**Background**
University and pilot-line laboratories polish 100 mm wafers and crystals in small batches. Production polishers are too large and dear for them, and hand lapping does not repeat. We want a benchtop machine that polishes one face of two wafers at a time on a turning, slurry-wetted pad.

**Goals**
- Take two wafers, 100 mm across and 0.525 mm thick, and the 300 mm self-adhesive pads that laboratories stock.
- Pad speed adjustable from 30 to 200 rpm.
- Pressure on each wafer 2.5 to 4 kPa as supplied; the user can add 25 N.
- Each wafer travels at least 25 mm across the pad, up to 8 times a minute, to spread pad wear.
- Face run-out under the pad below 10 µm.
- Rinse flow at least 1.5 l/min at 3 bar, all drained by gravity.
- Nothing lifted in daily use weighs over 10 kg.

**Constraints**
- Bench space 600 mm wide, 800 mm deep and 500 mm high, with the rinse spout in its working position; plugs and outside hoses excluded.
- Mass at most 90 kg.
- 230 V single phase, IEC C14 inlet, at most 600 W in continuous use.
- Water by 8 mm tube, up to 3 bar; drain by 25 mm bore hose.
- It powers the customer's slurry feeder: 24 V, 0.5 A.
- Silica slurry at pH 10, 15 to 30 °C.
- The pad may be open, but a moving member that is blocked must stop the run at 100 N or less. Nothing restarts by itself after a power cut.
- 120 machines a year, at a works cost of €5,500.
- We turn, mill, grind, lap and assemble in house. Suppliers nearby offer forging, moulding and forming of plastics and rubber, sheet metal, extrusion, all common castings, gears, springs, plating, painting and circuit boards.

## Design

**What the wafers ask of the drive**

A 100 mm wafer has 7,854 mm², so 3 kPa is 24 N. That is a weight of 2.4 kg, and I don't need a loading head to make it. An air-loaded head would need a column over each station, a regulator and a compressor in the laboratory, and the cost target has no room for that. The holder itself presses. In 316 stainless, 105 across and 36.5 high, it weighs 2.5 kg. In aluminium it would be about 108 high on the same foot, and slurry at pH 10 attacks that metal. An M6 thread in its top takes the extra 25 N.

Each holder sits in a loose conditioning ring of 127.5 outside and 106 bore, which weighs 1.0 kg and dresses the pad. With the extra weight, one station presses with about 59 N. At a friction coefficient of 0.5 the drag is 30 N. At the outer end of the stroke the ring's centre is 97 mm from the plate's axis, so two stations need 2 × 30 × 0.097 = 5.8 N m.

**Getting a slow plate under 500 mm**

A motor below the spindle is the simplest layout. But the spindle ends only 69.5 above the bench. A 156 mm motor beneath it lifts the machine by at least 87, and the rinse spout from 431 to 518, before any reduction gear. So the motor stands behind the spindle, and a V-belt runs in a well under the base. Pulleys of 45 and 280 turn 1,500 rpm into 241. The 300 W DC motor's 1.9 N m becomes 11.8 N m before belt loss, twice the need. The drive's current limit holds it to 8, still 1.4 times the need. A servo would hold speed better at 30 rpm, but a brushed motor with a six-pulse speed sensor costs far less.

**Ten microns at the rim**

The working loads are small. One loaded station gives 59 N × 0.097 m = 5.7 N m, or 67 N at each bearing. A belt pull of 300 N puts 300 × 132 / 85 = 466 N on the lower one, still little beside its rating of some 20 kN. Run-out decides the spindle. Two matched 7206 angular contact bearings sit back to back, 85 mm between centres, so each micron of wobble between them shows as 150 / 85 = 1.8 µm at the rim. Both housing seats are ground in one holding, as are the spindle's seats, and a ground spacer sets the preload.

The plate is 304 stainless, 15 thick and 8.1 kg. At 20 thick it would pass the 10 kg limit. It lifts off by hand: a 64 mm boss centres it before it drops on three pins. The pins slide on a relieved middle and never on the ground seat.

**Moving the wafers across the pad**

A linear slide would put its guides in slurry. A rocking post needs only two bearings and an O-ring through the deck. I use a crank of 4.2, a link of 50 and a rocker of 60, which give 2 asin(4.2/60) = 8°. The ring's centre lies 207 mm from the post, so the wafer travels 29 mm. The crank turns one way and needs no position sensor. The turning plate drags the ring almost straight towards the post, which hardly loads the crank. The worst case is a sweep with the plate at rest, when up to 30 N acts across the arm. At about 200 mm from the post that is 6 N m, which is 100 N in the link and 0.42 N m at the crank. A bought 1 N m worm gear motor does that. A bushed plate round the crank keeps the link's pull from bending the motor's shaft.

Two rollers on each arm, with O-ring tyres, hold the ring while the pad spins it. One roller sits on a slotted yoke, so that other ring sizes fit. At the outer end the wafer stays about 3 mm inside the pad's edge; at the inner end the two rings stay 8 mm apart. A pin in the arm's clamp block stops on the post, so the arm cannot be set further out than this, wherever the crank has stopped.

**Water above, mains below**

A 1.6 mm orifice passes 0.62 × 2.0 mm² × 24.5 m/s = 1.8 l/min at 3 bar. The PVC basin falls to a gutter, whose 19 mm drain falls 90 mm on the way to the outlet. The basin's collar stands 16 above the gutter and is clamped on an O-ring. The shaft seal's top is 22.5 above the gutter, under a turning slinger. What passes the seal leaves by a telltale tube under the machine. Below the basin, two sloping hoods roof the supply, terminals and contactor. An EPDM splash ring stands 31 above the pad and lifts out.

START pulls in a contactor and a relay, and the relay then holds both. Any loss of mains drops both.

**What 120 a year allows**

The base is sand-cast grey iron: ribbed, heavy at the bottom and milled where the spindle sits. The housing is sand-cast A356. I put it near 10 kg; in iron it would be about 27 and push the machine past 90 kg. Die-casting tools of this size would be spread over too few machines. Sand casting asks for draft, 8 mm walls and bosses that can be machined.

Panels, chassis, hoods, arms and links are laser-cut sheet or plate, some of them bent, with no tooling. The basin is vacuum formed, so its wall leans, and its seats are routed afterwards. The splash ring is compression moulded, with a section that leaves a two-part tool freely. Spindle, posts, rollers, plate and holders are turned; all but the rollers are then ground or lapped where they guide or carry work.

Motors, drive, 24 V supply, contactor, touch panel, switches, bearings, seals, belt, valve and jointed hose are bought.

**Order of assembly**

Feet go into the base, then the finished spindle cartridge, speed sensor, spindle pulley and motor. The belt goes on from below and the well is closed. Chassis, drive, earths and hoods follow. The sweep units, basin, drain, overflow and water tube are built into the housing, which is then lowered and screwed on from beneath. Clamp ring and slinger close the basin's middle. Panels, drive disc, plate, pad, splash ring, arms and jointed hose come last.

**Check against the brief**

- Two 100 mm wafers, 300 mm pad: 105 mm holders and a 300 mm plate, met.
- Speed: 241 rpm at the top for 200, met; steadiness at 30 rpm to be tested.
- Pressure: 24.7 N / 7,854 mm² = 3.1 kPa, within 2.5 to 4, met; the thread takes the added weight.
- Travel: 29 mm for 25, met; 9 strokes a minute under load, for 8, to be tested.
- Run-out below 10 µm: not shown. The bearings are ordered without a precision class, and a normal one may run out by 13 µm; two opposed make 26 × 150 / 85 = 46 µm at the rim. A finer class, and grinding the disc's seat on the turning spindle, have to be settled, then tested.
- Rinse: 1.8 l/min by calculation for 1.5, met; I estimate 4.5 mm of water in the gutter, to be tested.
- Heaviest daily lift: plate, 8.1 kg, met.
- Space: about 538 × 706 × 431 with the spout as set for work, within 600 × 800 × 500, met.
- Mass: 74 kg specified, and a rough sum of the pieces gives about 80; met either way, to be weighed.
- Power: 360 W to the motor at 90% drive efficiency, plus about 34 W for the 24 V side and 14 W for the fan, is 448 W of the 600, and the drive's current limit keeps it lower; met.
- Water, drain and mains connections: an 8 mm tube fitting, a tail for 25 mm hose and a C14 inlet, met.
- Feeder: the 24 V load is 1.2 A with the feeder, from a 2.2 A supply; met.
- Slurry: stainless steel, PVC, acetal and rubber meet it, and 30 °C is half of what PVC bears; life to be tested. The clamp blocks and the posts' collars, outside the splash ring, are aluminium, and only the blocks are anodised, a film that pH 10 attacks too. Drops there must be wiped off, but this stays open until both are made of stainless steel or get a coating that resists it.
- Blocked arm or plate: missed. The sweep motor's peak of 2 N m means 2 / 0.0042 × 60 / 163 = 175 N at the arm's roller in mid stroke, and more near the crank's dead centres. Two labels on the deck warn of it, but each link needs a preloaded spring that yields both ways at 150 N and opens the holding circuit: 150 × 60 / 163 = 55 N at the roller. Within 150 × 60 / 100 = 90 mm of the post it would still exceed 100 N, so the arm's root needs a guard too. The spring, its travel and a switch whose wires bear the link's motion have to be worked out. At the drive's short overload of 3 A the plate would give 16 N m, or 16 / 0.15 = 107 N at its rim. So I set the drive's current limit to 1.5 A, which gives 8 N m, or 8 / 0.15 = 53 N. At 30 rpm the speed sensor gives three pulses a second; when none comes for a second, the controller drops the relay. The plate's momentum comes on top: at 200 rpm it holds ½ × 0.091 × 20.9² = 20 J, which the 47 N left would need 0.43 m to absorb. A hard block therefore exceeds 100 N; a guard over the rim has to be worked out, and the momentum's share has to be measured.
- No restart after a power cut: met for plate, arms, feeder and fan by the holding circuit. Wired to the inlet, the enclosed cooling fan would start again with the mains, so the contactor feeds it together with the drive.
- Works cost: not costed; quotes and hours at 120 a year must be summed against the €5,500 before release. Dead weights, the brushed motor and belt, sand castings and untooled sheet serve it.

Other trade-offs remain. There is no solenoid valve. With a choked drain and no other way out, about 94,000 mm² × 22.5 mm = 2.1 l would reach the top of the shaft seal in little over a minute. So an overflow, a 25 mm PVC pipe of 19 bore, is cemented into the basin's wall and leaves through the housing's left side, where silicone fills the gap round it. Its bore begins 5.5 above the gutter, and I estimate that the full flow stands 14 above that, 3 below the seal's top; to be tested. It needs a hose of its own to the sink, not joined to the drain's. The plate has no brake, and I estimate up to 4 s of coasting. A hand can be caught meanwhile, which is a miss: a resistor must brake the motor whenever the contactor drops. Its size, a contact that bears the motor's direct current, and whether the drive tolerates both have to be worked out. Slurry dried on the drive disc's seat tilts the plate, so the seat must be wiped at every plate change. Reaching the motors or contactor means lifting the housing.

The model has neither the links' springs and switches, nor the guards over the arms' roots and the plate's rim, nor the motor's brake yet, and there is no release without them.

design.py (build123d, millimetres) builds the pieces and their assembly, and ends with product, the parts list, where each made piece names the folder of its shop programs. Its other words: bodies: what moves as one, the first standing still; joins: how the copies of a body hold; joints: a tree, each at 0 in the pose drawn; stops: copies that meet at the end of a range; loops: pins that close a linkage; couples: gears, screws, belts and cables; order: each copy with the way it comes from, and how far; show: about six seconds of the product at work; carries: the load of its use; yearly: how many are made in a year; spec: the ratings, loads, sizes and flows of such a product; turn: leaves its place by turning; drives: what moves each axis; tools: tool points with their payload; harnesses: wires and cables with their ends, holds and runs, cut to length. Part 1 of 5:

FILE: design.py
"""Benchtop two-station CMP and lapping machine with a 300 mm plate."""

import math

from build123d import *


# Housing. The plate's axis is x = y = 0; heights are over the bench.
HALF_WIDTH = 222
FRONT, REAR = -289, 411
BASE_TOP, CREASE, DECK = 94, 140, 271
NOTCH_X, NOTCH_Y = -150, 336  # the rear left corner is cut back for the drain
DRAFT, SLOPE = 2, 22
WALL = 8
CORNER_R, NOTCH_R, CREASE_R, DECK_R, HEM_R = 19, 8, 26, 8, 2
LUGS = [(-199, -212), (199, -212), (-199, 60), (199, 60), (-199, 250), (199, 335)]
LUG_D, LUG_H, LUG_TAPPED, CAST_FILLET = 22, 24, 16, 3
DOWELS, EARTH_LUG = [(-199, -80), (199, 230)], (199, 370)
DOWEL, DOWEL_SEAT, DOWEL_SOCKET = (6, 16), (5.99, 7), (6.1, 10)  # tight in the base, free in the housing
PUNCH_HOLE = 4  # each pin stands on a step, and is driven out through this
POST_BOSS, POST_SPOT_FACE = (56, 12), 48  # the deck is so thick round the posts
UPSTAND_BORE_R, UPSTAND_R, UPSTAND_H, UPSTAND_FILLET, UPSTAND_LEAD_IN = 199.5, 202, 3.5, 2, 0.5  # round the deck's opening, under the basin's rim
RIM_SEAL, RIM_SEAL_LOW = (389, 6), 267.5  # sponge cord, squeezed by a third between upstand and basin
LABEL, LABEL_AT, LABEL_T = (100, 30), (152, -202), 0.3
WATER_LABEL, WATER_LABEL_Z = (60, 26), 212

# Base and feet
BASE_LOW, BASE_INSET, BASE_DRAFT = 58, 4.5, 5
BASE_UNDER = BASE_TOP - WALL
RIB, RIB_LOW, RIB_DRAFT, RIB_FILLET = 7, 60, 2, 3
CROSS_RIBS = (-190, -40, 80, 195)
WELL_R, WELL_END_R = 150, 48  # the belt runs in this well
COVER_SCREWS, COVER_TAPPED = [(0, -158), (-153, -40), (153, -40), (-97, 195), (97, 195), (0, 349)], 10
SPOT_FACE = (11, 2)  # under the housing's screws
PAD_D, PAD_LOW = 132, 80  # thickening under the spindle
AIR_HOLE, AIR_PITCH, AIR_GRID, AIR_Y = 10, 22, (10, 3), -236
LEAK_HOLES = [(190, 10), (-175, -70), (-170, 150), (-150, 250)]  # water from a failed joint leaves here, under all that is live
FEET = [(-186, -242), (186, -242), (-186, 290), (186, 370)]
FOOT_D, FOOT_SOLE, FOOT_THREAD, FOOT_FLATS = 48, 3, 10, 26
FOOT_H, FOOT_BOSS, FOOT_TAPPED = 78, 26, 24

# Sheet
SHEET = 1.5
BEND_R = 2
GASKET_T, GASKET_FITTED = 1.5, 1  # foam behind the two panels and the switch plate
PANEL, PANEL_AT, PANEL_SCREWS = (350, 108), (10, 72.5), (170, 98, 3, 2)
PANEL_WINDOW = (322, 84)
SCREEN, SCREEN_X, SCREEN_GLASS, SCREEN_BEVEL, SCREEN_LAMPS = (138, 84, 4.5), 76.5, (95, 54, 1), 1.5, (58, 9)
SCREEN_BODY = (130, 76, 30)
SWITCH_PLATE, SWITCH_AT, SWITCH_SCREWS = (155, 72), (-120, 169), (145, 62, 2, 2)
SWITCH_WINDOW = (132, 52)
SELECTOR_X, STOP_X, SWITCH_HOLE = -42, 42, 22.3
LEGEND_T, SELECTOR_LEGEND, STOP_LEGEND = 0.5, 45, 60
SOCKET_AT, SOCKET_D, SOCKET_FLANGE, SOCKET_SCREWS = (-15, 168), 20, 2, 32
WATER_AT, NIPPLE_L = (30, 166), 28
REAR_PANEL, REAR_AT, REAR_SCREWS = (300, 130), (35, 184), (96, 118, 4, 2)
EAVE_ROOT, EAVE_R, EAVE_ANGLE, EAVE_L, EAVE_CORNER = 68, 2, 100, 7, 3  # the rear panel's top edge is bent out over the inlet and the grille
REAR_WINDOW, WINDOW_R, FITTING_HOLE = (272, 102), 8, 20.5
FAN_X, FILTER_X, INLET_X = 85, -25, -105  # along the rear panel
FILTER, FILTER_FOOT, FILTER_SCREWS = (64, 45, 26), 1, 78
FILTER_TABS = [(-24, -13), (-24, 0), (-24, 13), (24, -10), (24, 10)]
TAB = (0.8, 6.3, 8)  # DIN 46244

# Spindle
JOURNAL_D, SHOULDER_D, SEAL_SEAT_D, PULLEY_SEAT_D = 30, 38, 60, 25
JOURNAL_FIT = 0.01  # 30 k5
BEARING_FIT = 0.012  # a turning ring sits so tight: m5 on a shaft, N7 in a hub
QUILL_SEAT = 62.01  # 62 H6: the outer rings slide
SLIP_FIT = 0.02  # a pilot is so much under its bore
SPINDLE_END, PULLEY_SHOULDER = 69.5, 97
LOWER_BEARING, UPPER_BEARING = 129, 198  # the outer rings' backs
GREASE_RING_T, GREASE_GAP = 3, 0.3  # the ring runs so near the bore
UNDERCUT = (2.5, 0.3, 0.6)  # DIN 509 E: width, depth, radius
THREAD_RELIEF, SPINDLE_TAPPED = (27.7, 3), 16
SEAT_RELIEF = (2, 0.4)  # the grinding wheel runs out here: width, depth
HEAD_LOW, HEAD_LEAD_IN, DISC_LOW, PILOT_D, PILOT_H = 226, (1, 2), 246, 24, 7  # the seal goes on over the spindle's head
DISC_BOLT_R, DISC_BOLT_HEAD, DISC_BOLT_SUNK, DISC_BOLT_TAPPED, DISC_SEAL = 21, 11, 6.5, 14, (24, 2)
QUILL_D, QUILL_TOP, QUILL_FLANGE_D, QUILL_FLANGE_T, QUILL_SPIGOT, QUILL_BOLT_R = 80, 217, 128, 14, 76, 53
QUILL_LOW, QUILL_WAIST, QUILL_KEY_HOLE = 89, 54, 5.5  # a key reaches the lock nut's screws through the flange
CARRIER_D, CARRIER_LOW, CARRIER_FLOOR, CARRIER_LEDGE, CARRIER_TOP = 142, 209, 225, 231, 240.5
CARRIER_BORE, CARRIER_CHAMBER, CARRIER_NECK_D, CARRIER_STEP_D, CARRIER_PLAY = 42, 81, 96, 120, 0.1
DAM_TOP, LEAK_GUTTER = 224, (47, 62, 3)  # what passes the seal drips off the spindle's head into this gutter: bore, outside, depth
WEEP_Z, WEEP_FALL, WEEP_SOCKET = 222.5, 10, (6.1, 30, 12)  # the hole leaves the gutter to the left; the tube's socket: bore, how far along, length
WEEP_TUBE, WEEP_AT, WEEP_HOLE, WEEP_BEND = (6, 4), (-175, 0), 6.5, 30  # the telltale tube ends under the base
CARRIER_SCREW_R, CARRIER_TAPPED, CARRIER_WASHER = 35.5, 12, (4.3, 9, 0.8)
BASIN_SEAL, BASIN_SEAL_GROOVE = (130, 3), (130, 138, 2.3)  # an O-ring in the carrier's ledge
BASIN_CLAMP_BORE, BASIN_CLAMP_T, BASIN_SCREWS, BASIN_TAPPED = 97, 3, (56, 6, 30), 14  # this ring clamps the basin on the ledge
SLINGER_D, SLINGER_SEAT_D, SLINGER_LOW, SLINGER_LIP = 103, 56, 242, (2.5, 3.5)
END_WASHER = (36, 6)
SPINDLE_KEY, SPINDLE_KEY_AT, SPINDLE_KEYWAY = (8, 7, 20), (8.5, 0, 83), 3.3  # DIN 6885 A
KEY_CHAMFER, KEYWAY_R = 0.4, 0.3

# Belt drive: 1500 rpm x 45 / 280 = 241 rpm
BELT_Z, RIM_W, GROOVE_DEEP, SPINDLE_GROOVE_ANGLE, MOTOR_GROOVE_ANGLE = 74, 16, 9, 38, 34
RIM_LOW, RIM_HIGH, RIM_BORE = BELT_Z - RIM_W / 2, BELT_Z + RIM_W / 2, 254
HUB_D, HUB_LOW, WEB_LOW, WEB_TOP = 48, 69, 71, 77
WEB_HOLES, WEB_HOLE_D, WEB_HOLE_R = 6, 48, 88
TARGET_D, SENSOR_AT, SENSOR_GAP = 16, (WEB_HOLE_R, 0), 1  # the speed sensor counts six bosses on the pulley's web
MOTOR_D, MOTOR_H, MOTOR_SPIGOT, MOTOR_BOLT_R = 110, 156, 60, 42.5
MOTOR_SHAFT_D, MOTOR_SHAFT_L = 14, 34
MOTOR_KEY, MOTOR_KEY_AT, MOTOR_KEYWAY = (5, 5, 20), (4, 0, 81), 2.3  # DIN 6885 A
MOTOR_HUB_D, MOTOR_HUB_TOP, MOTOR_GRUB_Z = 34, 93, 87
MOTOR_PLATE, MOTOR_SLOTS = (164, 136, 6), (140, 76, 2, 2)
MOTOR_SLACKEN, MOTOR_TAKE_UP = 12, 18  # the motor slides forward to free the belt, and back to tension it
MOTOR_BOSS, MOTOR_TAPPED, PULLEY_HOLE = 18, 15, 54
MOTOR_FACE = BASE_TOP + MOTOR_PLATE[2]
PULL_TAB_W, PULL_TAB_H, PULL_TAB_R, PULL_TAB_CORNER = 22, 32, 6, 3  # bent up flush with the motor plate's rear edge
PULL_TAB_ROOT = MOTOR_PLATE[1] / 2 - MOTOR_PLATE[2] - PULL_TAB_R
TENSION_BLOCK, TENSION_AT, TENSION_SCREWS = (40, 12, 22), (-44, 386), (26, 0, 2, 1)
JACK_L, JACK_H = 45, 16  # this M6 screw pulls the tab back; a spanner reaches it through the rear window

# Plate, basin and work
PLATE_D, PLATE_TOP, PAD_T = 300, 273, 1
PLATE_LOW = 258
PAD_TOP = PLATE_TOP + PAD_T
PLATE_GROOVES, PLATE_GROOVE_R, PLATE_GROOVE_DEEP = (45, 85, 125), 4, 0.3
DISC_D, DISC_BOSS_D, DISC_BOSS_PLAY, DISC_BOSS_H, DISC_LEAD_IN, SKIRT_T, SKIRT_LOW = 180, 64, 0.2, 8, 2, 4, 228
DRIVE_PIN, DRIVE_PIN_R, DRIVE_PIN_SEAT, PIN_SOCKET, PIN_MOUTH = (8, 14), 70, (7.99, 10), (8.2, 6), 9.5  # the boss centres the plate before it meets the pins
PLATE_RELIEF = (152, 0.3)  # under the plate: diameter and depth
RIM_R, RIM_TOP = 207, 278
RIM_NOTCH_D = 12  # over each post's inner screw
BASIN_R, BASIN_FLOOR, BASIN_T, BASIN_HOLE_R, COLLAR_R, DECK_HOLE_R = 193, 218, 3, 62, 75, 197
COLLAR_TOP = CARRIER_LEDGE + BASIN_T
COLLAR_FOOT_R, GUTTER_R, BASIN_FALL = 76, 145, 4  # the floor falls outward to a gutter, in which the drain lies
SPLASH_BORE_R, SPLASH_TOP_R, SPLASH_R, SPLASH_KNEE, SPLASH_TOP, SPLASH_LOW = 186, 198, 212, 284, 305, 266
SPLASH_LIP, SPLASH_STEP = 295, 280  # the two creases in its bore
HOLDER_D, HOLDER_H, HOLDER_TAPPED = 105, 36.5, 12
RING_D, RING_BORE, RING_H, RING_SLOTS, RING_SLOT = 127.5, 106, 32, 16, (3, 3)
WORK_LIFT, HOSE_ASIDE = 200, -30  # rings and holders lie loose on the pad, and lift out once the hose is turned aside
WAFER_D, WAFER_T, WAFER_FLAT = 100, 0.525, 32.5  # SEMI M1

# Stations: the second is the first turned half round the plate's axis
POST_X, POST_Y, POST_D = -171, -149, 18
POST_TOP = 339
ARM_ANGLE, ARM_LOW, ARM_T, ARM_L = -2.5, 316, 6, 163
ARM_TOP = ARM_LOW + ARM_T
ARM_TIP_R, AXLE_HOLE, AXLE_SLOT, YOKE_HOLES = 8, 8.2, 1.5, (84, 104)
BLOCK_R, BLOCK_LOW, BLOCK_EAR, BLOCK_EAR_W, BLOCK_SLIT, BLOCK_SLIT_Z = 18, 296, 26, 26, 1.2, 310
ARM_SCREWS = [(x, side * y) for x, y in ((-18, 8.5), (7, 13)) for side in (-1, 1)]
ARM_TAPPED = [(ARM_SCREWS[:2], ARM_LOW - BLOCK_SLIT_Z), (ARM_SCREWS[2:], 8)]  # the first pair opens into the slit
CLAMP_X, CLAMP_Z, CLAMP_HEAD_Y, CLAMP_HEAD_D = -19.5, 302.5, 5.5, 9.5
LEVER_L, LEVER_HUB_H, LEVER_THREAD_L, LEVER_TILTS = 45, 20, 9, (13, 0)
LEVER_TURN, LEVER_OVER = 70, 167.5  # the first frees the arm; at the second the lever lies on the splash ring
YOKE_W, YOKE_TAIL, YOKE_STRAIGHT, YOKE_TIP, YOKE_EDGE_R = 25, 40, 45, (36, 108), 1
YOKE_WASHER, YOKE_SLOT, YOKE_SWING = (28, 6), 8.4, (-70.2, 59)
SLEEVE_D, SLEEVE_TOP, SLEEVE_FLANGE = 22, 359, (24, 2)
KNOB_THREAD, KNOB_D, KNOB_RIM_D, KNOB_LOW, KNOB_TOP, KNOB_INLAY = 12, 28, 29.5, 368, 385.5, (23, 0.3)
KNOB_NECK_D, SLEEVE_MOUTH = 14, 14.5
KNOB_PITCH, KNOB_RELIEF, KNOB_RECESS, KNOB_SHOULDER = 1, (10.4, 3), 23.5, 358
SLEEVE_GROOVE = (19, 322, 325)  # holds the post's grease: diameter, from, to
ARM_DOWN, ARM_UP, ARM_SWING = 5, 3, (0, 49.8)  # the tyres stay on the ring at each height; it swings in from its index until a tyre meets the splash ring
INDEX_PIN, INDEX_SEAT, INDEX_Z = (4, 12), 3.98, 310  # flush in the clamp block
INDEX_FLOOR, INDEX_CORNER = 2, 3.5  # the rebate in the post, on whose wall that pin stops
ROLLER_D, ROLLER_LOW, TYRE_Z, TYRE = 29, 295, 301, (22, 6)
ROLLER_LIP = 24.5  # the tyre is rolled on over it
ROLLER_BEARING, ROLLER_BORE, ROLLER_SPACER, ROLLER_SPACER_BORE = (8, 19, 6), 12, 4, 8.1  # 698
POST_COLLAR_D, POST_COLLAR_H, DECK_SCREWS = 22, 4, (26, 26, 2, 2)

# Sweep drive: 2 asin(4.2 / 60) = 8 degrees
POST_BEARING, POST_SHOULDER, POST_SEAL, POST_SEAL_Z = (15, 28, 7), 255, (14.5, 2), 267  # 6902
POST_GROOVE, POST_WAIST, POST_PLAY, SEAL_LEAD_IN = (14.8, 2.6), 14.4, 0.03, 19.5
BARREL_D, BARREL_LOW, BARREL_TAPPED, BRACKET_T, BEARING_SPACER_BORE = 46, 180, 10, 4, 24
BARREL_GASKET, BARREL_GASKET_FITTED = 0.5, 0.4
BARREL_TOP = DECK - WALL - BARREL_GASKET_FITTED
CRANK_R, LINK_L, ROCKER_L = 4.2, 50, 60
CRANK_TURN = -15
CRANK_AT = (round(ROCKER_L - CRANK_R * math.cos(math.radians(CRANK_TURN)), 3), round(LINK_L - CRANK_R * math.sin(math.radians(CRANK_TURN)), 3))
CRANK_BUSH, CRANK_PLAY, CRANK_BORE_LOW, CRANK_GRUB_Z = (20, 23, 10), 0.04, 165.5, 171  # ISO 3547
CRANK_D = CRANK_BUSH[0] - CRANK_PLAY
CRANK_PLATE_R, CRANK_PLATE_END_R, CRANK_PLATE_SCREWS, CRANK_SPACER = 18, 6, (0, 43, 1, 2), (5.3, 10, 10)
ROCKER_LOW, ROCKER_T, ROCKER_HUB_R, ROCKER_BORE = 158, 8, 13, 15
LINK_LOW, LINK_BUSH, BUSH_SEAT = 151, (6, 10, 6), 9.98
CLIP_Z, CLIP_GROOVE, PIN_SHANK = 150.1, (4, 0.75), (5, 5)

# Water and drain
G14, G14_PITCH, G1, G1_PITCH = 13.157, 1.337, 33.249, 2.309  # ISO 228
BULKHEAD_D, BULKHEAD_HEAD, BULKHEAD_L, TUBE_STOP = 20, 10, 26, 8
BULKHEAD_SEAL, BULKHEAD_SEAL_FITTED = (20, 25, 1.5), 1.2
BULKHEAD_FACE = BULKHEAD_SEAL_FITTED + BULKHEAD_HEAD
RESTRICTOR = (1.6, 11.2, 0.5)  # passes 1.8 l/min at 3 bar, which the drain takes with 4.5 in the gutter
HOSE_AT, TAP_Z, HOSE_START = (-163, 175), 299, 315
TAP_ANGLE, TAP_PLUG_D = -55, 9
LINK_PITCH, LINK_D, LINK_BALL, LINK_BORE, NOZZLE_L = 14.5, 16, 12.5, 6, 36
LINK_GRIP = 0.08  # a socket is so much under its ball
HOSE_BENDS = [(14, -107), (18, -52), (41, -33), (47, -37), (58, -46), (53, -62), (43, -83), (51, -81), (61, -58), (72, -57),
              (94, -63), (74, -53), (60, -44), (84, -51), (111, -51), (131, -35), (138, -45), (139, -67)]  # each link's lean and heading
WATER_TUBE, TUBE_BEND, TUBE_LEAD, TUBE_HEADING = (8, 5), 35, 75, -25  # it crosses under the basin, between the chassis and the drive
TUBE_RISE, TUBE_TOP, TUBE_CLIP_AT = (190, 115), 208, 85  # from the tap: where it rises, to what height, and its clip
DRAIN_AT, DRAIN_D, DRAIN_BORE, DRAIN_WALL, SPOUT_LOW, HOSE_LAP = (-160, 40), 25, 19, 3, 191, 22
ELBOW_SOCKET, ELBOW_R, ELBOW_TAIL = (32, 19), 16, 34  # cement socket for 25 pipe (ISO 727): outside, depth
DRAIN_BEND, DRAIN_LEAD = 170, 42  # the hose falls to the outlet in two bends, whose corners lie so far from the tails
OUTLET_X, OUTLET_Z, OUTLET_SEAT, OUTLET_IN = -179, 128, NOTCH_Y, 44
OUTLET_THREAD, OUTLET_RELIEF, OUTLET_COLLAR = 19, (30, 4), (40, 8, 36)
HOSE_BEAD = 0.5
PORT_BOSS = (44, 18)
OVERFLOW_IN, OVERFLOW_Z, OVERFLOW_L, OVERFLOW_HOLE = 186, 233, 60, 26  # it begins so far left of the plate's axis, and takes 1.8 l/min below the shaft seal's top

# Electrics
PILLAR_H = 10
CHASSIS_LOW = BASE_TOP + PILLAR_H
CHASSIS_TOP = CHASSIS_LOW + SHEET
CHASSIS, CHASSIS_AT, CHASSIS_SCREWS = (360, 160), (0, -185), (320, 144, 2, 2)
SUPPLY_AT, RAIL_AT, BOARD_AT = (-115, -172), (-14, -190), (102, -160)
SUPPLY_PLATE, SUPPLY_PLATE_AT, SUPPLY_PLATE_SCREWS, SUPPLY_HEAD_HOLE = (112, 92, 2.5), (7, -8), [(56, 30), (56, -47)], 7
CLINCH_BODY, CLINCH_SHANK = (7.9, 2), (5.4, 0.9)
RAIL_L, RAIL_SCREWS, CONTACTOR_X = 100, 88, 9
BOARD, BOARD_SCREWS, STANDOFF_D, STANDOFF_H = (110, 90, 1.6), (50, 80, 3, 2), 4.2, 8
DRIVE_PLATE, DRIVE_AT, DRIVE_PLATE_SCREWS = (92, 150), (140, 280), (76, 136, 2, 2)
SPRAY_WALL = (64, 60)  # bent up from the drive plate, between the water's joints and the drive's tabs
HOOD_Y, HOOD_FOOT, HOOD_LIP, HOOD_FALL, HOOD_CORNER, HOOD_SCREW_IN = -99, 16, 10, 3, 4, 20  # the drip hoods stand behind the chassis, and shed to the rear
SUPPLY_HOOD = (-162, -62), 42, [(-162, 0), (-162, -117), (-62, -117), (-62, 0)]  # the wall's two ends, its height, and the roof's corners
CONTACTOR_HOOD = (-18, 56), 87, [(-38, 0), (-38, -13), (-72, -13), (-72, -119), (60, -119), (160, -30), (160, 0)]
DRIVE, DRIVE_FOOT, DRIVE_SCREWS = (90, 110, 48), 3, (64, 100, 2, 2)
DRIVE_SHELF, DRIVE_SOCKET = (16, 14), (30, -44, 22)
MAINS_TABS, ARMATURE_TABS, DRIVE_TAB_PITCH = (-18, 3), (18, 2), 9.5  # place and number
MOTOR_GLAND, MOTOR_GLAND_Z = (13, 10), 106
SCREEN_SOCKET = (-35, -22)
EARTH_AT, EARTH_STUD_L, EARTH_RINGS, RING_T, LOCK_T = (110, 385), 55, 6, 0.8, 0.6
BASE_TIES = [(-82, -20, 90), (-60, 70, 50), (88, 245, -90), (88, 315, 90), (175, 45, 90), (175, 130, 90), (25, 140, 40), (162, -28, 78)]  # x, y, heading
CHASSIS_TIES = [(-30, -120, 90), (-75, -253, 0), (20, -253, 0)]
BASIN_TIES = [(95, 45, 90), (105, -40, 130), (100, -62, 70), (125, -8, 20)]  # radius, angle, heading from the radius
PANEL_TIE, SCREEN_TIE, DRIVE_TIE = (-25, 36), (15, -15), (35, 28)
TIE_SEAT, ANCHOR_FLOOR, ANCHOR_REACH, STICKY_PAD = 5.5, 2.5, 10, (19, 19, 1.8)

CLEAR = {3: 3.4, 4: 4.5, 5: 5.5, 6: 6.6, 8: 9}
PITCH = {3: 0.5, 4: 0.7, 5: 0.8, 6: 1, 8: 1.25, 10: 1.5}
CORE = {3: 2.5, 4: 3.3, 5: 4.2, 6: 5, 8: 6.8, 10: 8.5}
NUT = {3: (5.5, 2.4), 4: (7, 3.2), 5: (8, 4.7), 6: (10, 5.2), 8: (13, 6.8), 10: (16, 8.4)}  # across flats, height

# Sweep gear motor
SWEEP_BOX_L = 46  # gearbox length
SWEEP_BOX_W = 32  # gearbox width
SWEEP_BOX_H = 25  # gearbox height
SWEEP_END = 14.5  # from the shaft to the gearbox's far end
SWEEP_MOTOR = 24.4  # motor diameter
SWEEP_MOTOR_L = 31  # motor length
SWEEP_SHAFT = 6  # output shaft's diameter
SWEEP_OUT = 14  # shaft beyond the mounting face
SWEEP_FLAT = 5.5  # shaft across its flat
SWEEP_FLAT_L = 11  # length of the flat
SWEEP_BOSS = 10  # diameter of the bush round the shaft
SWEEP_BOSS_H = 0.8  # height of that bush
SWEEP_HX = 33  # fixing holes, along the gearbox
SWEEP_HY = 18  # fixing holes, across
SWEEP_SCREW = 3  # fixing thread, metric coarse
SWEEP_DEEP = 5  # depth of the thread

# The rocker's spring pin
CROSS_D = 4  # nominal diameter: that of the drilled hole
CROSS_L = 24  # length
CROSS_WALL = 0.8  # wall thickness
CROSS_CHAMFER = 0.75  # length of the tapered ends
CROSS_SLOT = 0.48  # slot width, fitted

# Spindle bearing 7206-2RS
BEARING_BORE = 30  # bore
BEARING_OD = 62  # outside diameter
BEARING_B = 16  # width
BEARING_R = 1  # corner radius, smallest
BEARING_BALL = 9.92  # ball diameter
BEARING_N = 12  # balls
BEARING_SEAL = 0.7  # thickness of each seal

# Shaft seal
SEAL_OD = 85  # outer diameter, of the housing's bore
SEAL_W = 8  # width
SEAL_TIGHT = 0.25  # its rubber jacket is so much over the bore

# Spindle lock nut
PRELOAD_D = 30  # thread
PRELOAD_PITCH = 1.5  # its pitch
PRELOAD_OD = 45  # outside diameter
PRELOAD_FACE = 40  # diameter of the pressing face
PRELOAD_B = 12  # width
PRELOAD_SLOT = 5  # slot width
PRELOAD_DEEP = 2  # slot depth
PRELOAD_GRUB = 6  # locking screws' thread
PRELOAD_GRUB_AT = 7  # from the pressing face

# V-belt
BELT_W = 10  # width across the top
BELT_H = 6  # height
BELT_PITCH_H = 2.5  # pitch line below the top
BELT_ANGLE = 40  # angle between the flanks
BELT_D1 = 280  # pitch diameter of pulley 1
BELT_D2 = 45  # pitch diameter of pulley 2
BELT_C = 292  # distance between the pulleys' axes

# Emergency stop button
STOP_D = 22  # threaded body in the hole
STOP_COLLAR = 29.5  # collar diameter
STOP_COLLAR_H = 10  # collar height
STOP_HEAD = 40  # mushroom head diameter
STOP_HEAD_H = 17  # head height
STOP_RISE = 33  # head's top above the panel
STOP_TRAVEL = 5  # travel to the latch
STOP_PANEL = 2  # panel thickness that it is drawn for
STOP_MAX_PANEL = 5  # thickest panel
STOP_NUT = 29  # fixing ring diameter
STOP_NUT_H = 6  # fixing ring height
STOP_DEEP = 47  # depth behind the panel's front
STOP_BLOCK_W = 10  # width of one contact block
STOP_BLOCK_L = 38  # length of the contact blocks
STOP_BLOCKS = 1  # contact blocks side by side
STOP_SCREW = 5.5  # head of a terminal screw, turned from behind

# Power selector
SELECTOR_REACH = 14  # handle's length from the axis to its pointer end
SELECTOR_BEZEL = 30  # bezel diameter
SELECTOR_RIM = 9  # bezel height above the panel
SELECTOR_FACE = 23  # diameter of the turning part in the bezel
SELECTOR_TALL = 27  # highest point above the panel
SELECTOR_DRAWN = 45
SELECTOR_PANEL = 2  # panel thickness that the nut is drawn for
SELECTOR_BLOCKS = 2  # contact blocks, left and right of the middle
SELECTOR_PITCH = 20  # between them
SELECTOR_DEPTH = 45  # depth behind the panel's front, without wires

# Water valve
VALVE_D = 13.157  # thread, major diameter
VALVE_BORE = 8  # bore
VALVE_L = 42  # length, end to end
VALVE_DEEP = 9  # depth of the female thread
VALVE_MALE = 9  # length of the male thread
VALVE_AF = 20  # both hexagons, across flats
VALVE_BALL = 11.2  # ball diameter
VALVE_STEM = 5  # stem diameter
VALVE_H = 27  # from the pipe's axis to the handle's top
VALVE_REACH = 24  # length of the T handle

# Mains inlet
INLET_W = 50  # overall width
INLET_H = 51.5  # overall height
INLET_CORE = 31  # width of the flange without its screw lugs
INLET_T = 3  # flange thickness
INLET_CUT_W = 27.5  # cut-out width
INLET_CUT_H = 47.5  # cut-out height
INLET_CUT_R = 2  # largest corner radius of the cut-out
INLET_SCREWS = [-20, 20]  # screws from the middle, along x
INLET_SCREW = 3.4  # screw hole, countersunk for M3
INLET_INLET_Y = -13.5  # middle of the inlet from the middle of the cut-out
INLET_FUSE_Y = [0.3]  # middle of the fuse drawer
INLET_SWITCH_Y = 14  # middle of the switch
INLET_TILT = 9  # the rocker's tilt to either side
INLET_BEHIND = 24  # depth of the body behind the panel's outside
INLET_TAB = 4.8  # tab width, 0.8 thick
INLET_TAB_L = 8  # tab length
INLET_TAB_PITCH = 14  # from live to neutral

# 24 V supply
SUPPLY_L = 99  # length
SUPPLY_W = 82  # width
SUPPLY_H = 30  # height
SUPPLY_HOLES = [[-37.0, -31.0], [-37.0, 31.0], [37.0, -31.0], [37.0, 31.0]]  # threaded holes in the base, x and y
SUPPLY_THREAD = 3  # their thread
SUPPLY_SCREW_IN = 2  # how deep a screw may enter the base
SUPPLY_ENDS = 5  # screw terminals
SUPPLY_PITCH = 9.5  # terminals, centre to centre
SUPPLY_STEP = 17  # length of the terminals' end
SUPPLY_VENTS = [8, 8]  # ventilation holes along and across
SUPPLY_VENT_X = -8.5  # middle of the ventilation holes

# Speed sensor
SENSOR_D = 8  # thread
SENSOR_PITCH = 1  # pitch
SENSOR_L = 50  # length in all
SENSOR_LT = 35  # threaded length
SENSOR_AF = 13  # nuts, across flats
SENSOR_NUT = 4  # nut's thickness
SENSOR_PLUG = 8  # plug's thread

# Fan
FAN_S = 80  # side of the square frame
FAN_T = 25  # depth of the frame
FAN_P = 71.5  # pitch of the four screw holes
FAN_HOLE = 4.3  # screw hole
FAN_FL = 4  # thickness of each of the two flanges
FAN_BORE = 76.4  # air duct's inner diameter
FAN_HUB = 35  # rotor hub's diameter
FAN_BLADES = 7  # blades
FAN_ARMS = 4  # struts that hold the motor
FAN_ARM = 3  # depth of the struts
FAN_WIRE = 1.4  # lead's outer diameter
FAN_TAB = -30  # earth tab, along the inner flange's edge

# Rail devices: width along the rail, height across it, depth, height of the front, depth of the shoulders, poles, rows of clamps on each side
CONTACTOR = (45, 58, 73, 35, 51, 5, 1)
TERMINALS = (18.6, 48, 42, 26, 32, 3, 2)
END_STOP = (5, 44, 28, 20, 18, 0, 0)
CLAMP_ROWS = 10  # from one row down to the next

MOTOR_Y = BELT_C
OUTLET_CONE = (OUTLET_COLLAR[0] - G1) / 2
ELBOW_Z = SPOUT_LOW - DRAIN_WALL - ELBOW_R
NUT_FACE = LOWER_BEARING - BEARING_B - GREASE_RING_T
UP = (Align.CENTER, Align.CENTER, Align.MIN)
DOWN = (Align.CENTER, Align.CENTER, Align.MAX)
CUT = Mode.SUBTRACT
FLIP = Rot(180, 0, 0)


def sin(degrees):
    return math.sin(math.radians(degrees))


def cos(degrees):
    return math.cos(math.radians(degrees))


def lean(z):
    """How far the housing's walls have drawn in at this height."""
    return (z - BASE_TOP) * math.tan(math.radians(DRAFT))


def right_wall(y, z):
    return Plane((HALF_WIDTH - lean(z), y, z), (0, 1, 0), (cos(DRAFT), 0, sin(DRAFT))).location


def under_basin(radius, angle, heading):
    fall = BASIN_FALL / (GUTTER_R - COLLAR_FOOT_R)
    return Rot(0, 0, angle) * Plane((radius, 0, BASIN_FLOOR - BASIN_T + fall * (GUTTER_R - radius)), (1, 0, -fall), (fall, 0, 1)).location * Rot(0, 0, heading) * FLIP


def grid(*pattern):
    return GridLocations(*pattern).local_locations


def circle_of(radius, count, start=0):
    return PolarLocations(radius, count, start).local_locations


def hood_screws(left, right):
    return [Pos(x, HOOD_FOOT / 2) for x in (left + HOOD_SCREW_IN, right - HOOD_SCREW_IN)]


def ring_centre():
    """Where a conditioning ring touches both tyres, from the post along and across the arm."""
    a, b = Vector(ARM_L, 0), Vector(YOKE_HOLES[0], 0) + Vector(YOKE_TIP)
    reach = RING_D / 2 + TYRE[0] / 2 + TYRE[1]
    return (a + b) / 2 + (b - a).normalized().rotate(Axis.Z, -90) * math.sqrt(reach**2 - (b - a).length ** 2 / 4)


def hose_places():
    """Each link's socket sits on the ball of the one before; the nozzle is the last."""
    places, at = [], Vector(*HOSE_AT, HOSE_START)
    for tilt, heading in HOSE_BENDS:
        places.append(Pos(at) * Rot(0, 0, heading) * Rot(0, tilt, 0))
        at = (places[-1] * Pos(0, 0, LINK_PITCH)).position
    return places


# Places; z points out of the wall
FRONT_SLOPE = Plane((0, FRONT + lean(CREASE), CREASE), (1, 0, 0), (0, -cos(SLOPE), sin(SLOPE)))
ON_FRONT = FRONT_SLOPE.location * Pos(*PANEL_AT)
ON_SWITCHES, ON_SOCKET, ON_WATER = right_wall(*SWITCH_AT), right_wall(*SOCKET_AT), right_wall(*WATER_AT)
ON_PANEL, ON_SWITCH_PLATE = (wall * Pos(0, 0, GASKET_FITTED) for wall in (ON_FRONT, ON_SWITCHES))
ON_SCREEN = ON_PANEL * Pos(SCREEN_X, 0, SHEET)
ON_SELECTOR, ON_STOP = (ON_SWITCH_PLATE * Pos(x, 0, SHEET + LEGEND_T) for x in (SELECTOR_X, STOP_X))
ON_VALVE = ON_WATER * Plane((0, 0, BULKHEAD_FACE + VALVE_L / 2 - VALVE_MALE), (0, 0, 1), (0, 1, 0)).location
ON_REAR = Plane((REAR_AT[0], REAR - lean(REAR_AT[1]), REAR_AT[1]), (-1, 0, 0), (0, cos(DRAFT), sin(DRAFT))).location
ON_REAR_PANEL = ON_REAR * Pos(0, 0, GASKET_FITTED)
ON_FAN, ON_FILTER, ON_INLET = ON_REAR_PANEL * Pos(FAN_X, 0) * FLIP * Rot(0, 0, -90), ON_REAR_PANEL * Pos(FILTER_X, 0) * FLIP, ON_REAR_PANEL * Pos(INLET_X, 0, SHEET)
ON_OUTLET = Pos(OUTLET_X, OUTLET_SEAT, OUTLET_Z) * Rot(-90, 0, 0)
ON_OVERFLOW = Pos(-OVERFLOW_IN, 0, OVERFLOW_Z) * Rot(0, -90, 0)
ON_ELBOW = Pos(*DRAIN_AT, ELBOW_Z) * Rot(-90, 0, 0) * Pos(0, 0, ELBOW_R + ELBOW_TAIL)
ON_WEEP = Plane((-LEAK_GUTTER[1] / 2, 0, WEEP_Z), (0, 1, 0), (-cos(WEEP_FALL), 0, -sin(WEEP_FALL))).location
TUBE_RUN = Pos(*HOSE_AT) * Rot(0, 0, TUBE_HEADING)
ON_TAP = Pos(*HOSE_AT, TAP_Z) * Rot(0, 0, TAP_ANGLE)
ON_SUPPLY = Pos(*SUPPLY_AT, CHASSIS_TOP + SUPPLY_PLATE[2]) * Rot(0, 0, -90)
ON_RAIL, ON_DRIVE, ON_MOTOR = Pos(*RAIL_AT, CHASSIS_TOP), Pos(*DRIVE_AT, CHASSIS_TOP), Pos(0, MOTOR_Y, MOTOR_FACE)
ON_CONTACTOR = ON_RAIL * Pos(CONTACTOR_X, 0, 2)
ON_TERMINALS = ON_CONTACTOR * Pos(-(CONTACTOR[0] + TERMINALS[0]) / 2, 0)
ON_JACK = Pos(*TENSION_AT, BASE_TOP + JACK_H) * Rot(-90, 0, 0) * Pos(0, 0, TENSION_BLOCK[1] / 2)
ON_SENSOR = Pos(*SENSOR_AT, RIM_HIGH + SENSOR_GAP) * FLIP
FAN_EARTH = Pos(FAN_TAB, -FAN_S / 2, FAN_T - FAN_FL / 2) * Rot(90, 0, 90)
ON_KEY_HOLE = Pos(0, -QUILL_FLANGE_D / 2, NUT_FACE - PRELOAD_GRUB_AT) * Rot(90, 0, 0)
WINDOWS = [(ON_FRONT, PANEL_WINDOW, PANEL_SCREWS, 4), (ON_SWITCHES, SWITCH_WINDOW, SWITCH_SCREWS, 3), (ON_REAR, REAR_WINDOW, REAR_SCREWS, 4)]
SCREEN_CLAMPS = [Rot(0, 0, turn) * Pos(SCREEN_BODY[0] / 2, y) for turn in (0, 180) for y in (-22, 22)]
PILLARS = [Pos(*at) * place for at, screws in ((CHASSIS_AT, CHASSIS_SCREWS), (DRIVE_AT, DRIVE_PLATE_SCREWS)) for place in grid(*screws)]
MOTOR_SCREWS = [Pos(0, MOTOR_Y) * place for place in grid(*MOTOR_SLOTS)]
BLOCK_SCREWS = [Pos(*TENSION_AT) * place for place in grid(*TENSION_SCREWS)]
HOOD_SCREWS = [Pos(0, HOOD_Y) * screw for ends, *_ in (SUPPLY_HOOD, CONTACTOR_HOOD) for screw in hood_screws(*ends)]
AIR_HOLES = [Pos(0, AIR_Y) * place for place in grid(AIR_PITCH, AIR_PITCH, *AIR_GRID)]
BULKHEADS = [ON_WATER, Pos(*HOSE_AT, DECK)]
POSTS = [Rot(0, 0, turn) * Pos(POST_X, POST_Y) for turn in (0, 180)]
RIM_NOTCHES = [post * Pos(DECK_SCREWS[0] / 2, DECK_SCREWS[1] / 2) for post in POSTS]
ARMS = [post * Rot(0, 0, ARM_ANGLE) for post in POSTS]
YOKES = [arm * Pos(YOKE_HOLES[0], 0, ARM_TOP) for arm in ARMS]
AXLES = [place for arm, yoke in zip(ARMS, YOKES) for place in (arm * Pos(ARM_L, 0, ARM_LOW), yoke * Pos(*YOKE_TIP))]
CLAMP_AXIS = Pos(CLAMP_X, 0, CLAMP_Z) * Rot(90, 0, 0)
INDEX_AXIS = Pos(BLOCK_R, 0, INDEX_Z) * Rot(0, -90, 0)
CLAMPS = [arm * Pos(CLAMP_X, BLOCK_EAR_W / 2, CLAMP_Z) * Rot(-90, 0, 180 + tilt) for arm, tilt in zip(ARMS, LEVER_TILTS)]
RINGS = [arm * Pos(ring_centre()) * Pos(0, 0, PAD_TOP) for arm in ARMS]
CRANKS = [post * Pos(*CRANK_AT) for post in POSTS]
THROWS = [crank * Rot(0, 0, CRANK_TURN) for crank in CRANKS]
GEARMOTORS = [crank * Pos(0, 0, BARREL_LOW) * Rot(0, 180, 0) for crank in CRANKS]
GEARMOTOR_SCREWS = [Pos(SWEEP_BOX_L / 2 - SWEEP_END, 0) * place for place in grid(SWEEP_HX, SWEEP_HY, 2, 2)]
LINK_ENDS = [post * Pos(ROCKER_L, y) for post in POSTS for y in (0, LINK_L)]
END_STOPS = [ON_TERMINALS * Pos(-(TERMINALS[0] + END_STOP[0]) / 2, 0), ON_CONTACTOR * Pos((CONTACTOR[0] + END_STOP[0]) / 2, 0)]
EARTH_NUTS = [Pos(*EARTH_AT, BASE_TOP + k * (NUT[5][1] + RING_T + LOCK_T)) for k in range(EARTH_RINGS + 1)]
ON_EARTH_LUG = Pos(*EARTH_LUG, BASE_TOP + LUG_H)
ANCHORS = [Pos(x, y, BASE_TOP) * Rot(0, 0, heading) for x, y, heading in BASE_TIES]
TIE_MOUNTS = [*[Pos(x, y, CHASSIS_TOP) * Rot(0, 0, heading) for x, y, heading in CHASSIS_TIES], *[under_basin(*tie) for tie in BASIN_TIES], ON_REAR_PANEL * Pos(*PANEL_TIE) * FLIP,
              ON_SCREEN * Pos(*SCREEN_TIE, -SCREEN_BODY[2]) * FLIP, ON_DRIVE * Plane((DRIVE_SHELF[0] - DRIVE[0] / 2, *DRIVE_TIE), (0, 1, 0), (-1, 0, 0)).location]


# Sketches and cutters that several pieces share


def section(*points):
    """Half section of a round piece: (radius, height), or (radius, height, rounding)."""
    with BuildSketch() as half:
        Polygon(*[point[:2] for point in points], align=None)
        for r, z, rounding in (point for point in points if len(point) == 3):
            fillet(half.vertices().sort_by_distance((r, z, 0))[0], rounding)
    return Plane.XZ * half.sketch


def lozenge(r0, r1, length, turn=0):
    """Two round ends, the first at the origin, joined by their tangents."""
    s = (r0 - r1) / length
    c = math.sqrt(1 - s * s)
    with BuildSketch() as outline:
        with BuildLine():
            ThreePointArc((r0 * s, r0 * c), (-r0, 0), (r0 * s, -r0 * c))
            Line((r0 * s, -r0 * c), (length + r1 * s, -r1 * c))
            ThreePointArc((length + r1 * s, -r1 * c), (length + r1, 0), (length + r1 * s, r1 * c))
            Line((length + r1 * s, r1 * c), (r0 * s, r0 * c))
        make_face()
    return outline.sketch.rotate(Axis.Z, turn)


def plan(z, inset, radius, round_front=True):
    """The machine's outline from above, drawn in by inset."""
    x, front, rear, notch_x, notch_y = HALF_WIDTH - inset, FRONT + inset, REAR - inset, NOTCH_X + inset, NOTCH_Y - inset
    with BuildSketch(Plane.XY.offset(z)) as outline:
        Polygon((-x, front), (x, front), (x, rear), (notch_x, rear), (notch_x, notch_y), (-x, notch_y), align=None)
        inner, *outer = outline.vertices().sort_by_distance((notch_x, notch_y, 0))
        fillet([corner for corner in outer if round_front or corner.Y > 0], radius)
        fillet(outline.vertices().sort_by_distance(inner)[0], NOTCH_R + inset)
    return outline.sketch


def housing_form(inset, deck_radius):
    """The housing's outside, or with an inset the room in it."""
    slope = FRONT_SLOPE.offset(-inset)
    with BuildPart() as form:
        extrude(plan(BASE_TOP, inset, CORNER_R + 3 - inset, round_front=False), DECK - inset - BASE_TOP, taper=DRAFT)
        split(bisect_by=slope, keep=Keep.BOTTOM)
        fillet(form.edges().filter_by(Axis.X).sort_by_distance(slope.origin)[0], CREASE_R - inset)
        fillet([edge for edge in form.edges() if edge.center().Y < FRONT / 2 and abs(edge.tangent_at(0.5).Z) > 0.5], CORNER_R - inset)
        fillet(form.faces().sort_by(Axis.Z)[-1].edges(), deck_radius)
    return form.part


def tapped(d, depth):
    """A blind tapped hole, down from z = 0, drilled three pitches deeper."""
    floor = -depth - 3 * PITCH[d]
    with BuildPart() as hole:
        revolve(section((0, 0), (d / 2, 0), (d / 2, -depth), (CORE[d] / 2, -depth), (CORE[d] / 2, floor), (0, floor - 0.3 * CORE[d])), Axis.Z)
    return hole.part


def drilled(d, depth):
    """A blind hole, down from z = 0, that ends in the drill's point."""
    with BuildPart() as hole:
        revolve(section((0, 0), (d / 2, 0), (d / 2, -depth), (0, -depth - 0.3 * d)), Axis.Z)
    return hole.part


def sunk(d, depth):
    """A clearance hole, down from z = 0, countersunk for ISO 10642."""
    head, r = 1.12 * d, CLEAR[d] / 2
    with BuildPart() as hole:
        revolve(section((0, 0), (head, 0), (r, r - head), (r, -depth), (0, -depth)), Axis.Z)
    return hole.part


def tube(bore, outside, length):
    with BuildPart() as ring:
        with BuildSketch():
            Circle(outside / 2)
            Circle(bore / 2, mode=CUT)
        extrude(amount=length)
    return ring.part


def key(width, height, length):
    """DIN 6885 A, upright, its floor on x = 0."""
    with BuildPart() as bar:
        with BuildSketch(Plane.YZ):
            SlotOverall(length, width, rotation=90)
        extrude(amount=height)
        chamfer(bar.faces().filter_by(Axis.X).edges(), KEY_CHAMFER)
    return bar.part


def keyway(width, height, length):
    with BuildPart() as slot:
        with BuildSketch(Plane.YZ):
            SlotOverall(length, width, rotation=90)
        extrude(amount=height)
        fillet(slot.faces().sort_by(Axis.X)[0].edges(), KEYWAY_R)
    return slot.part


# Frame and covers


def housing_room():
    """The room in the housing, less its lugs and bosses."""
    with BuildPart() as room:
        add(housing_form(WALL, 4))
        for x, y in (*LUGS, *DOWELS, EARTH_LUG):
            with BuildPart(mode=Mode.PRIVATE) as lug:
                with BuildSketch(Plane.XY.offset(BASE_TOP)), Locations((x + math.copysign(LUG_D / 2, x), y)):
                    SlotCenterToCenter(LUG_D, LUG_D)
                extrude(amount=LUG_H, taper=DRAFT)
                fillet(lug.faces().sort_by(Axis.Z)[-1].edges(), 4)
            add(lug.part, mode=CUT)
            fillet([edge for edge in room.edges(Select.NEW) if edge.center().Z > BASE_TOP + 1], CAST_FILLET)
        for place, (d, height) in ((ON_OUTLET, PORT_BOSS), *[(post * Pos(0, 0, DECK), POST_BOSS) for post in POSTS]):
            with Locations(place):
                Cone(d / 2, d / 2 + height / 20, height, align=DOWN, mode=CUT)
            fillet(room.edges(Select.NEW), CAST_FILLET)
    return room.part


def housing_outside(height):
    """With a pad of this height on the deck; boring it leaves the upstand."""
    with BuildPart() as outside:
        add(housing_form(0, DECK_R))
        with BuildSketch(Plane.XY.offset(DECK)):
            Circle(UPSTAND_R)
        extrude(amount=height, taper=DRAFT)
        fillet(outside.edges().sort_by_distance((0, UPSTAND_R, DECK))[0], UPSTAND_FILLET)
    return outside.part


def make_housing():
    with BuildPart() as housing:
        add(housing_outside(UPSTAND_H))
        fillet(housing.faces().sort_by(Axis.Z)[0].edges(), HEM_R)
        add(housing_room(), mode=CUT)
        with Locations(*[Pos(x, y, BASE_TOP) * FLIP for x, y in LUGS]):
            add(tapped(6, LUG_TAPPED), mode=CUT)
        with Locations(*[Pos(x, y, BASE_TOP) * FLIP for x, y in DOWELS]):
            add(drilled(*DOWEL_SOCKET), mode=CUT)
        with Locations(ON_EARTH_LUG):  # tapped M5
            Cylinder(5 / 2, LUG_H, align=DOWN, mode=CUT)
        with Locations((0, 0, DECK)):  # the basin hangs here
            Cylinder(DECK_HOLE_R, POST_BOSS[1], align=DOWN, mode=CUT)
        with Locations((0, 0, DECK + UPSTAND_H)):  # the rim seal's seat
            Cylinder(UPSTAND_BORE_R, DECK + UPSTAND_H - RIM_SEAL_LOW, align=DOWN, mode=CUT)
            Cone(UPSTAND_BORE_R, UPSTAND_BORE_R + UPSTAND_LEAD_IN, UPSTAND_LEAD_IN, align=DOWN, mode=CUT)
        with Locations(*[post * Pos(0, 0, DECK) for post in POSTS]):
            Cylinder(POST_COLLAR_D / 2, WALL, align=DOWN, mode=CUT)
            with GridLocations(*DECK_SCREWS):
                add(sunk(4, WALL), mode=CUT)
            with Locations((0, 0, -WALL)):
                Cylinder(POST_SPOT_FACE / 2, POST_BOSS[1] - WALL, align=DOWN, mode=CUT)
        for place, window, screws, d in WINDOWS:
            with BuildSketch(place):
                RectangleRounded(*window, WINDOW_R)
                with GridLocations(*screws):
                    Circle(d / 2)
            extrude(amount=-WALL - 1, mode=CUT)
        with Locations(*BULKHEADS, ON_SOCKET):
            Cylinder(FITTING_HOLE / 2, WALL + 1, align=DOWN, mode=CUT)
        with Locations(ON_SOCKET), GridLocations(0, SOCKET_SCREWS, 1, 2):
            Cylinder(3 / 2, WALL + 1, align=DOWN, mode=CUT)
        with Locations(ON_OVERFLOW):
            Cylinder(OVERFLOW_HOLE / 2, OVERFLOW_L, align=UP, mode=CUT)
        with Locations(ON_OUTLET):  # G1 drain port, countersunk for the outlet's collar
            Cylinder(G1 / 2, PORT_BOSS[1], align=DOWN, mode=CUT)
            Cone(0, OUTLET_COLLAR[0] / 2, OUTLET_COLLAR[0] / 2, align=DOWN, mode=CUT)
    return housing.part

def base_casting():
    with BuildPart() as casting:
        extrude(plan(BASE_TOP, BASE_INSET, CORNER_R + 2), BASE_LOW - BASE_TOP, taper=BASE_DRAFT)
        fillet(casting.faces().sort_by(Axis.Z)[0].edges(), HEM_R)
        extrude(plan(BASE_LOW, BASE_INSET + WALL, CORNER_R - WALL), RIB_LOW - BASE_LOW, taper=BASE_DRAFT, mode=CUT)
        with BuildSketch(Plane.XY.offset(RIB_LOW)) as pockets:  # between rim, ribs, bosses and the belt's well
            add(plan(0, BASE_INSET + WALL + 1.5, CORNER_R - WALL))
            with Locations(*[(0, y) for y in CROSS_RIBS]):
                Rectangle(2 * HALF_WIDTH, RIB, mode=CUT)
            with Locations((0, MOTOR_Y + MOTOR_SLOTS[1] / 2)):
                Rectangle(MOTOR_SLOTS[0], RIB, mode=CUT)
            add(lozenge(WELL_R + RIB, WELL_END_R + RIB, MOTOR_Y, 90), mode=CUT)
            with Locations(*COVER_SCREWS):
                Circle(RIB, mode=CUT)
            for x, y in FEET:
                with Locations((x + math.copysign(FOOT_BOSS / 2, x), y)):
                    SlotCenterToCenter(FOOT_BOSS, FOOT_BOSS, mode=CUT)
            add(lozenge(WELL_R, WELL_END_R, MOTOR_Y, 90))
            with Locations(*MOTOR_SCREWS):
                Circle(MOTOR_BOSS / 2, mode=CUT)
        for outline in pockets.sketch.faces():
            with BuildPart(mode=CUT) as pocket:
                extrude(Face(outline.outer_wire().offset_2d(-5).offset_2d(5)), BASE_UNDER - RIB_LOW, dir=(0, 0, 1), taper=RIB_DRAFT)
                fillet(pocket.faces().sort_by(Axis.Z)[-1].edges(), RIB_FILLET)
        with Locations((0, 0, PAD_LOW)):
            Cone(PAD_D / 2, PAD_D / 2 + 8, BASE_UNDER - PAD_LOW, align=UP)
    return casting.part


def pulley_slot():
    """The motor's pulley passes through the base here, and slides to tension the belt."""
    with BuildSketch() as slot:
        with Locations((0, MOTOR_Y + (MOTOR_TAKE_UP - MOTOR_SLACKEN) / 2)):
            SlotCenterToCenter(MOTOR_SLACKEN + MOTOR_TAKE_UP, PULLEY_HOLE, rotation=90)
    return slot.sketch


def make_base():
    with BuildPart() as base:
        add(base_casting())
        with Locations((0, 0, BASE_TOP)):
            Cylinder(QUILL_SPIGOT / 2, BASE_TOP - PAD_LOW, align=DOWN, mode=CUT)
            Cone(QUILL_SPIGOT / 2, QUILL_SPIGOT / 2 + 1, 1, align=DOWN, mode=CUT)
            with PolarLocations(QUILL_BOLT_R, 4, 45):
                Cylinder(8 / 2, BASE_TOP - PAD_LOW, align=DOWN, mode=CUT)
            with Locations(*MOTOR_SCREWS):
                add(tapped(8, MOTOR_TAPPED), mode=CUT)
            with Locations(*DOWELS):
                Cylinder(DOWEL_SEAT[0] / 2, DOWEL_SEAT[1], align=DOWN, mode=CUT)
        extrude(Pos(0, 0, BASE_TOP) * pulley_slot(), -WALL - 1, mode=CUT)
        with BuildSketch(Plane.XY.offset(BASE_TOP)):
            with Locations(*AIR_HOLES, *LEAK_HOLES):
                Circle(AIR_HOLE / 2)
            with Locations(WEEP_AT):
                Circle(WEEP_HOLE / 2)
            with Locations(*LUGS):
                Circle(CLEAR[6] / 2)
            with Locations(*DOWELS):
                Circle(PUNCH_HOLE / 2)
            with Locations(SENSOR_AT):  # tapped M8 x 1
                Circle(SENSOR_D / 2)
            with Locations(*PILLARS, *HOOD_SCREWS, *[tie[:2] for tie in BASE_TIES]):  # tapped M4
                Circle(4 / 2)
            with Locations(EARTH_AT):  # tapped M5
                Circle(5 / 2)
            with Locations(*BLOCK_SCREWS):  # tapped M6
                Circle(6 / 2)
        extrude(amount=-WALL, mode=CUT)
        with Locations(*[(x, y, BASE_UNDER + SPOT_FACE[1]) for x, y in LUGS]):
            Cylinder(SPOT_FACE[0] / 2, WALL, align=DOWN, mode=CUT)
        with Locations(*[Pos(x, y, RIB_LOW) * FLIP for x, y in FEET]):
            add(tapped(FOOT_THREAD, FOOT_TAPPED), mode=CUT)
        with Locations(*[Pos(x, y, RIB_LOW) * FLIP for x, y in COVER_SCREWS]):
            add(tapped(4, COVER_TAPPED), mode=CUT)
    return base.part


def make_belt_cover():
    with BuildPart() as cover:
        with BuildSketch():
            add(lozenge(WELL_R + 16, WELL_END_R + 16, MOTOR_Y, 90))
            with Locations(*COVER_SCREWS):
                Circle(CLEAR[4] / 2, mode=CUT)
        extrude(amount=SHEET)
    return cover.part


def make_front_panel():
    with BuildPart() as panel:
        with BuildSketch():
            RectangleRounded(*PANEL, 5)
            with GridLocations(*PANEL_SCREWS):
                Circle(CLEAR[4] / 2, mode=CUT)
            with Locations((SCREEN_X, 0)):
                Rectangle(SCREEN_BODY[0] + 1, SCREEN_BODY[1] + 1, mode=CUT)
        extrude(amount=SHEET)
    return panel.part


def make_switch_plate():
    with BuildPart() as plate:
        with BuildSketch():
            RectangleRounded(*SWITCH_PLATE, 4)
            with GridLocations(*SWITCH_SCREWS):
                Circle(CLEAR[3] / 2, mode=CUT)
            with Locations((SELECTOR_X, 0), (STOP_X, 0)):  # IEC 60947-5-1 D22, with its notch
                Circle(SWITCH_HOLE / 2, mode=CUT)
                Rectangle(3.2, 13, align=(Align.CENTER, Align.MIN), mode=CUT)
        extrude(amount=SHEET)
    return plate.part


def window_gasket(plate, window, screws, d):
    with BuildPart() as gasket:
        with BuildSketch():
            RectangleRounded(plate[0] - 1, plate[1] - 1, 4.5)
            RectangleRounded(*window, WINDOW_R, mode=CUT)
            with GridLocations(*screws):
                Circle(CLEAR[d] / 2, mode=CUT)
        extrude(amount=GASKET_T)
    return gasket.part


def make_front_gasket():
    return window_gasket(PANEL, PANEL_WINDOW, PANEL_SCREWS, 4)


def make_switch_gasket():
    return window_gasket(SWITCH_PLATE, SWITCH_WINDOW, SWITCH_SCREWS, 3)


def make_rear_gasket():
    return window_gasket(REAR_PANEL, REAR_WINDOW, REAR_SCREWS, 4)
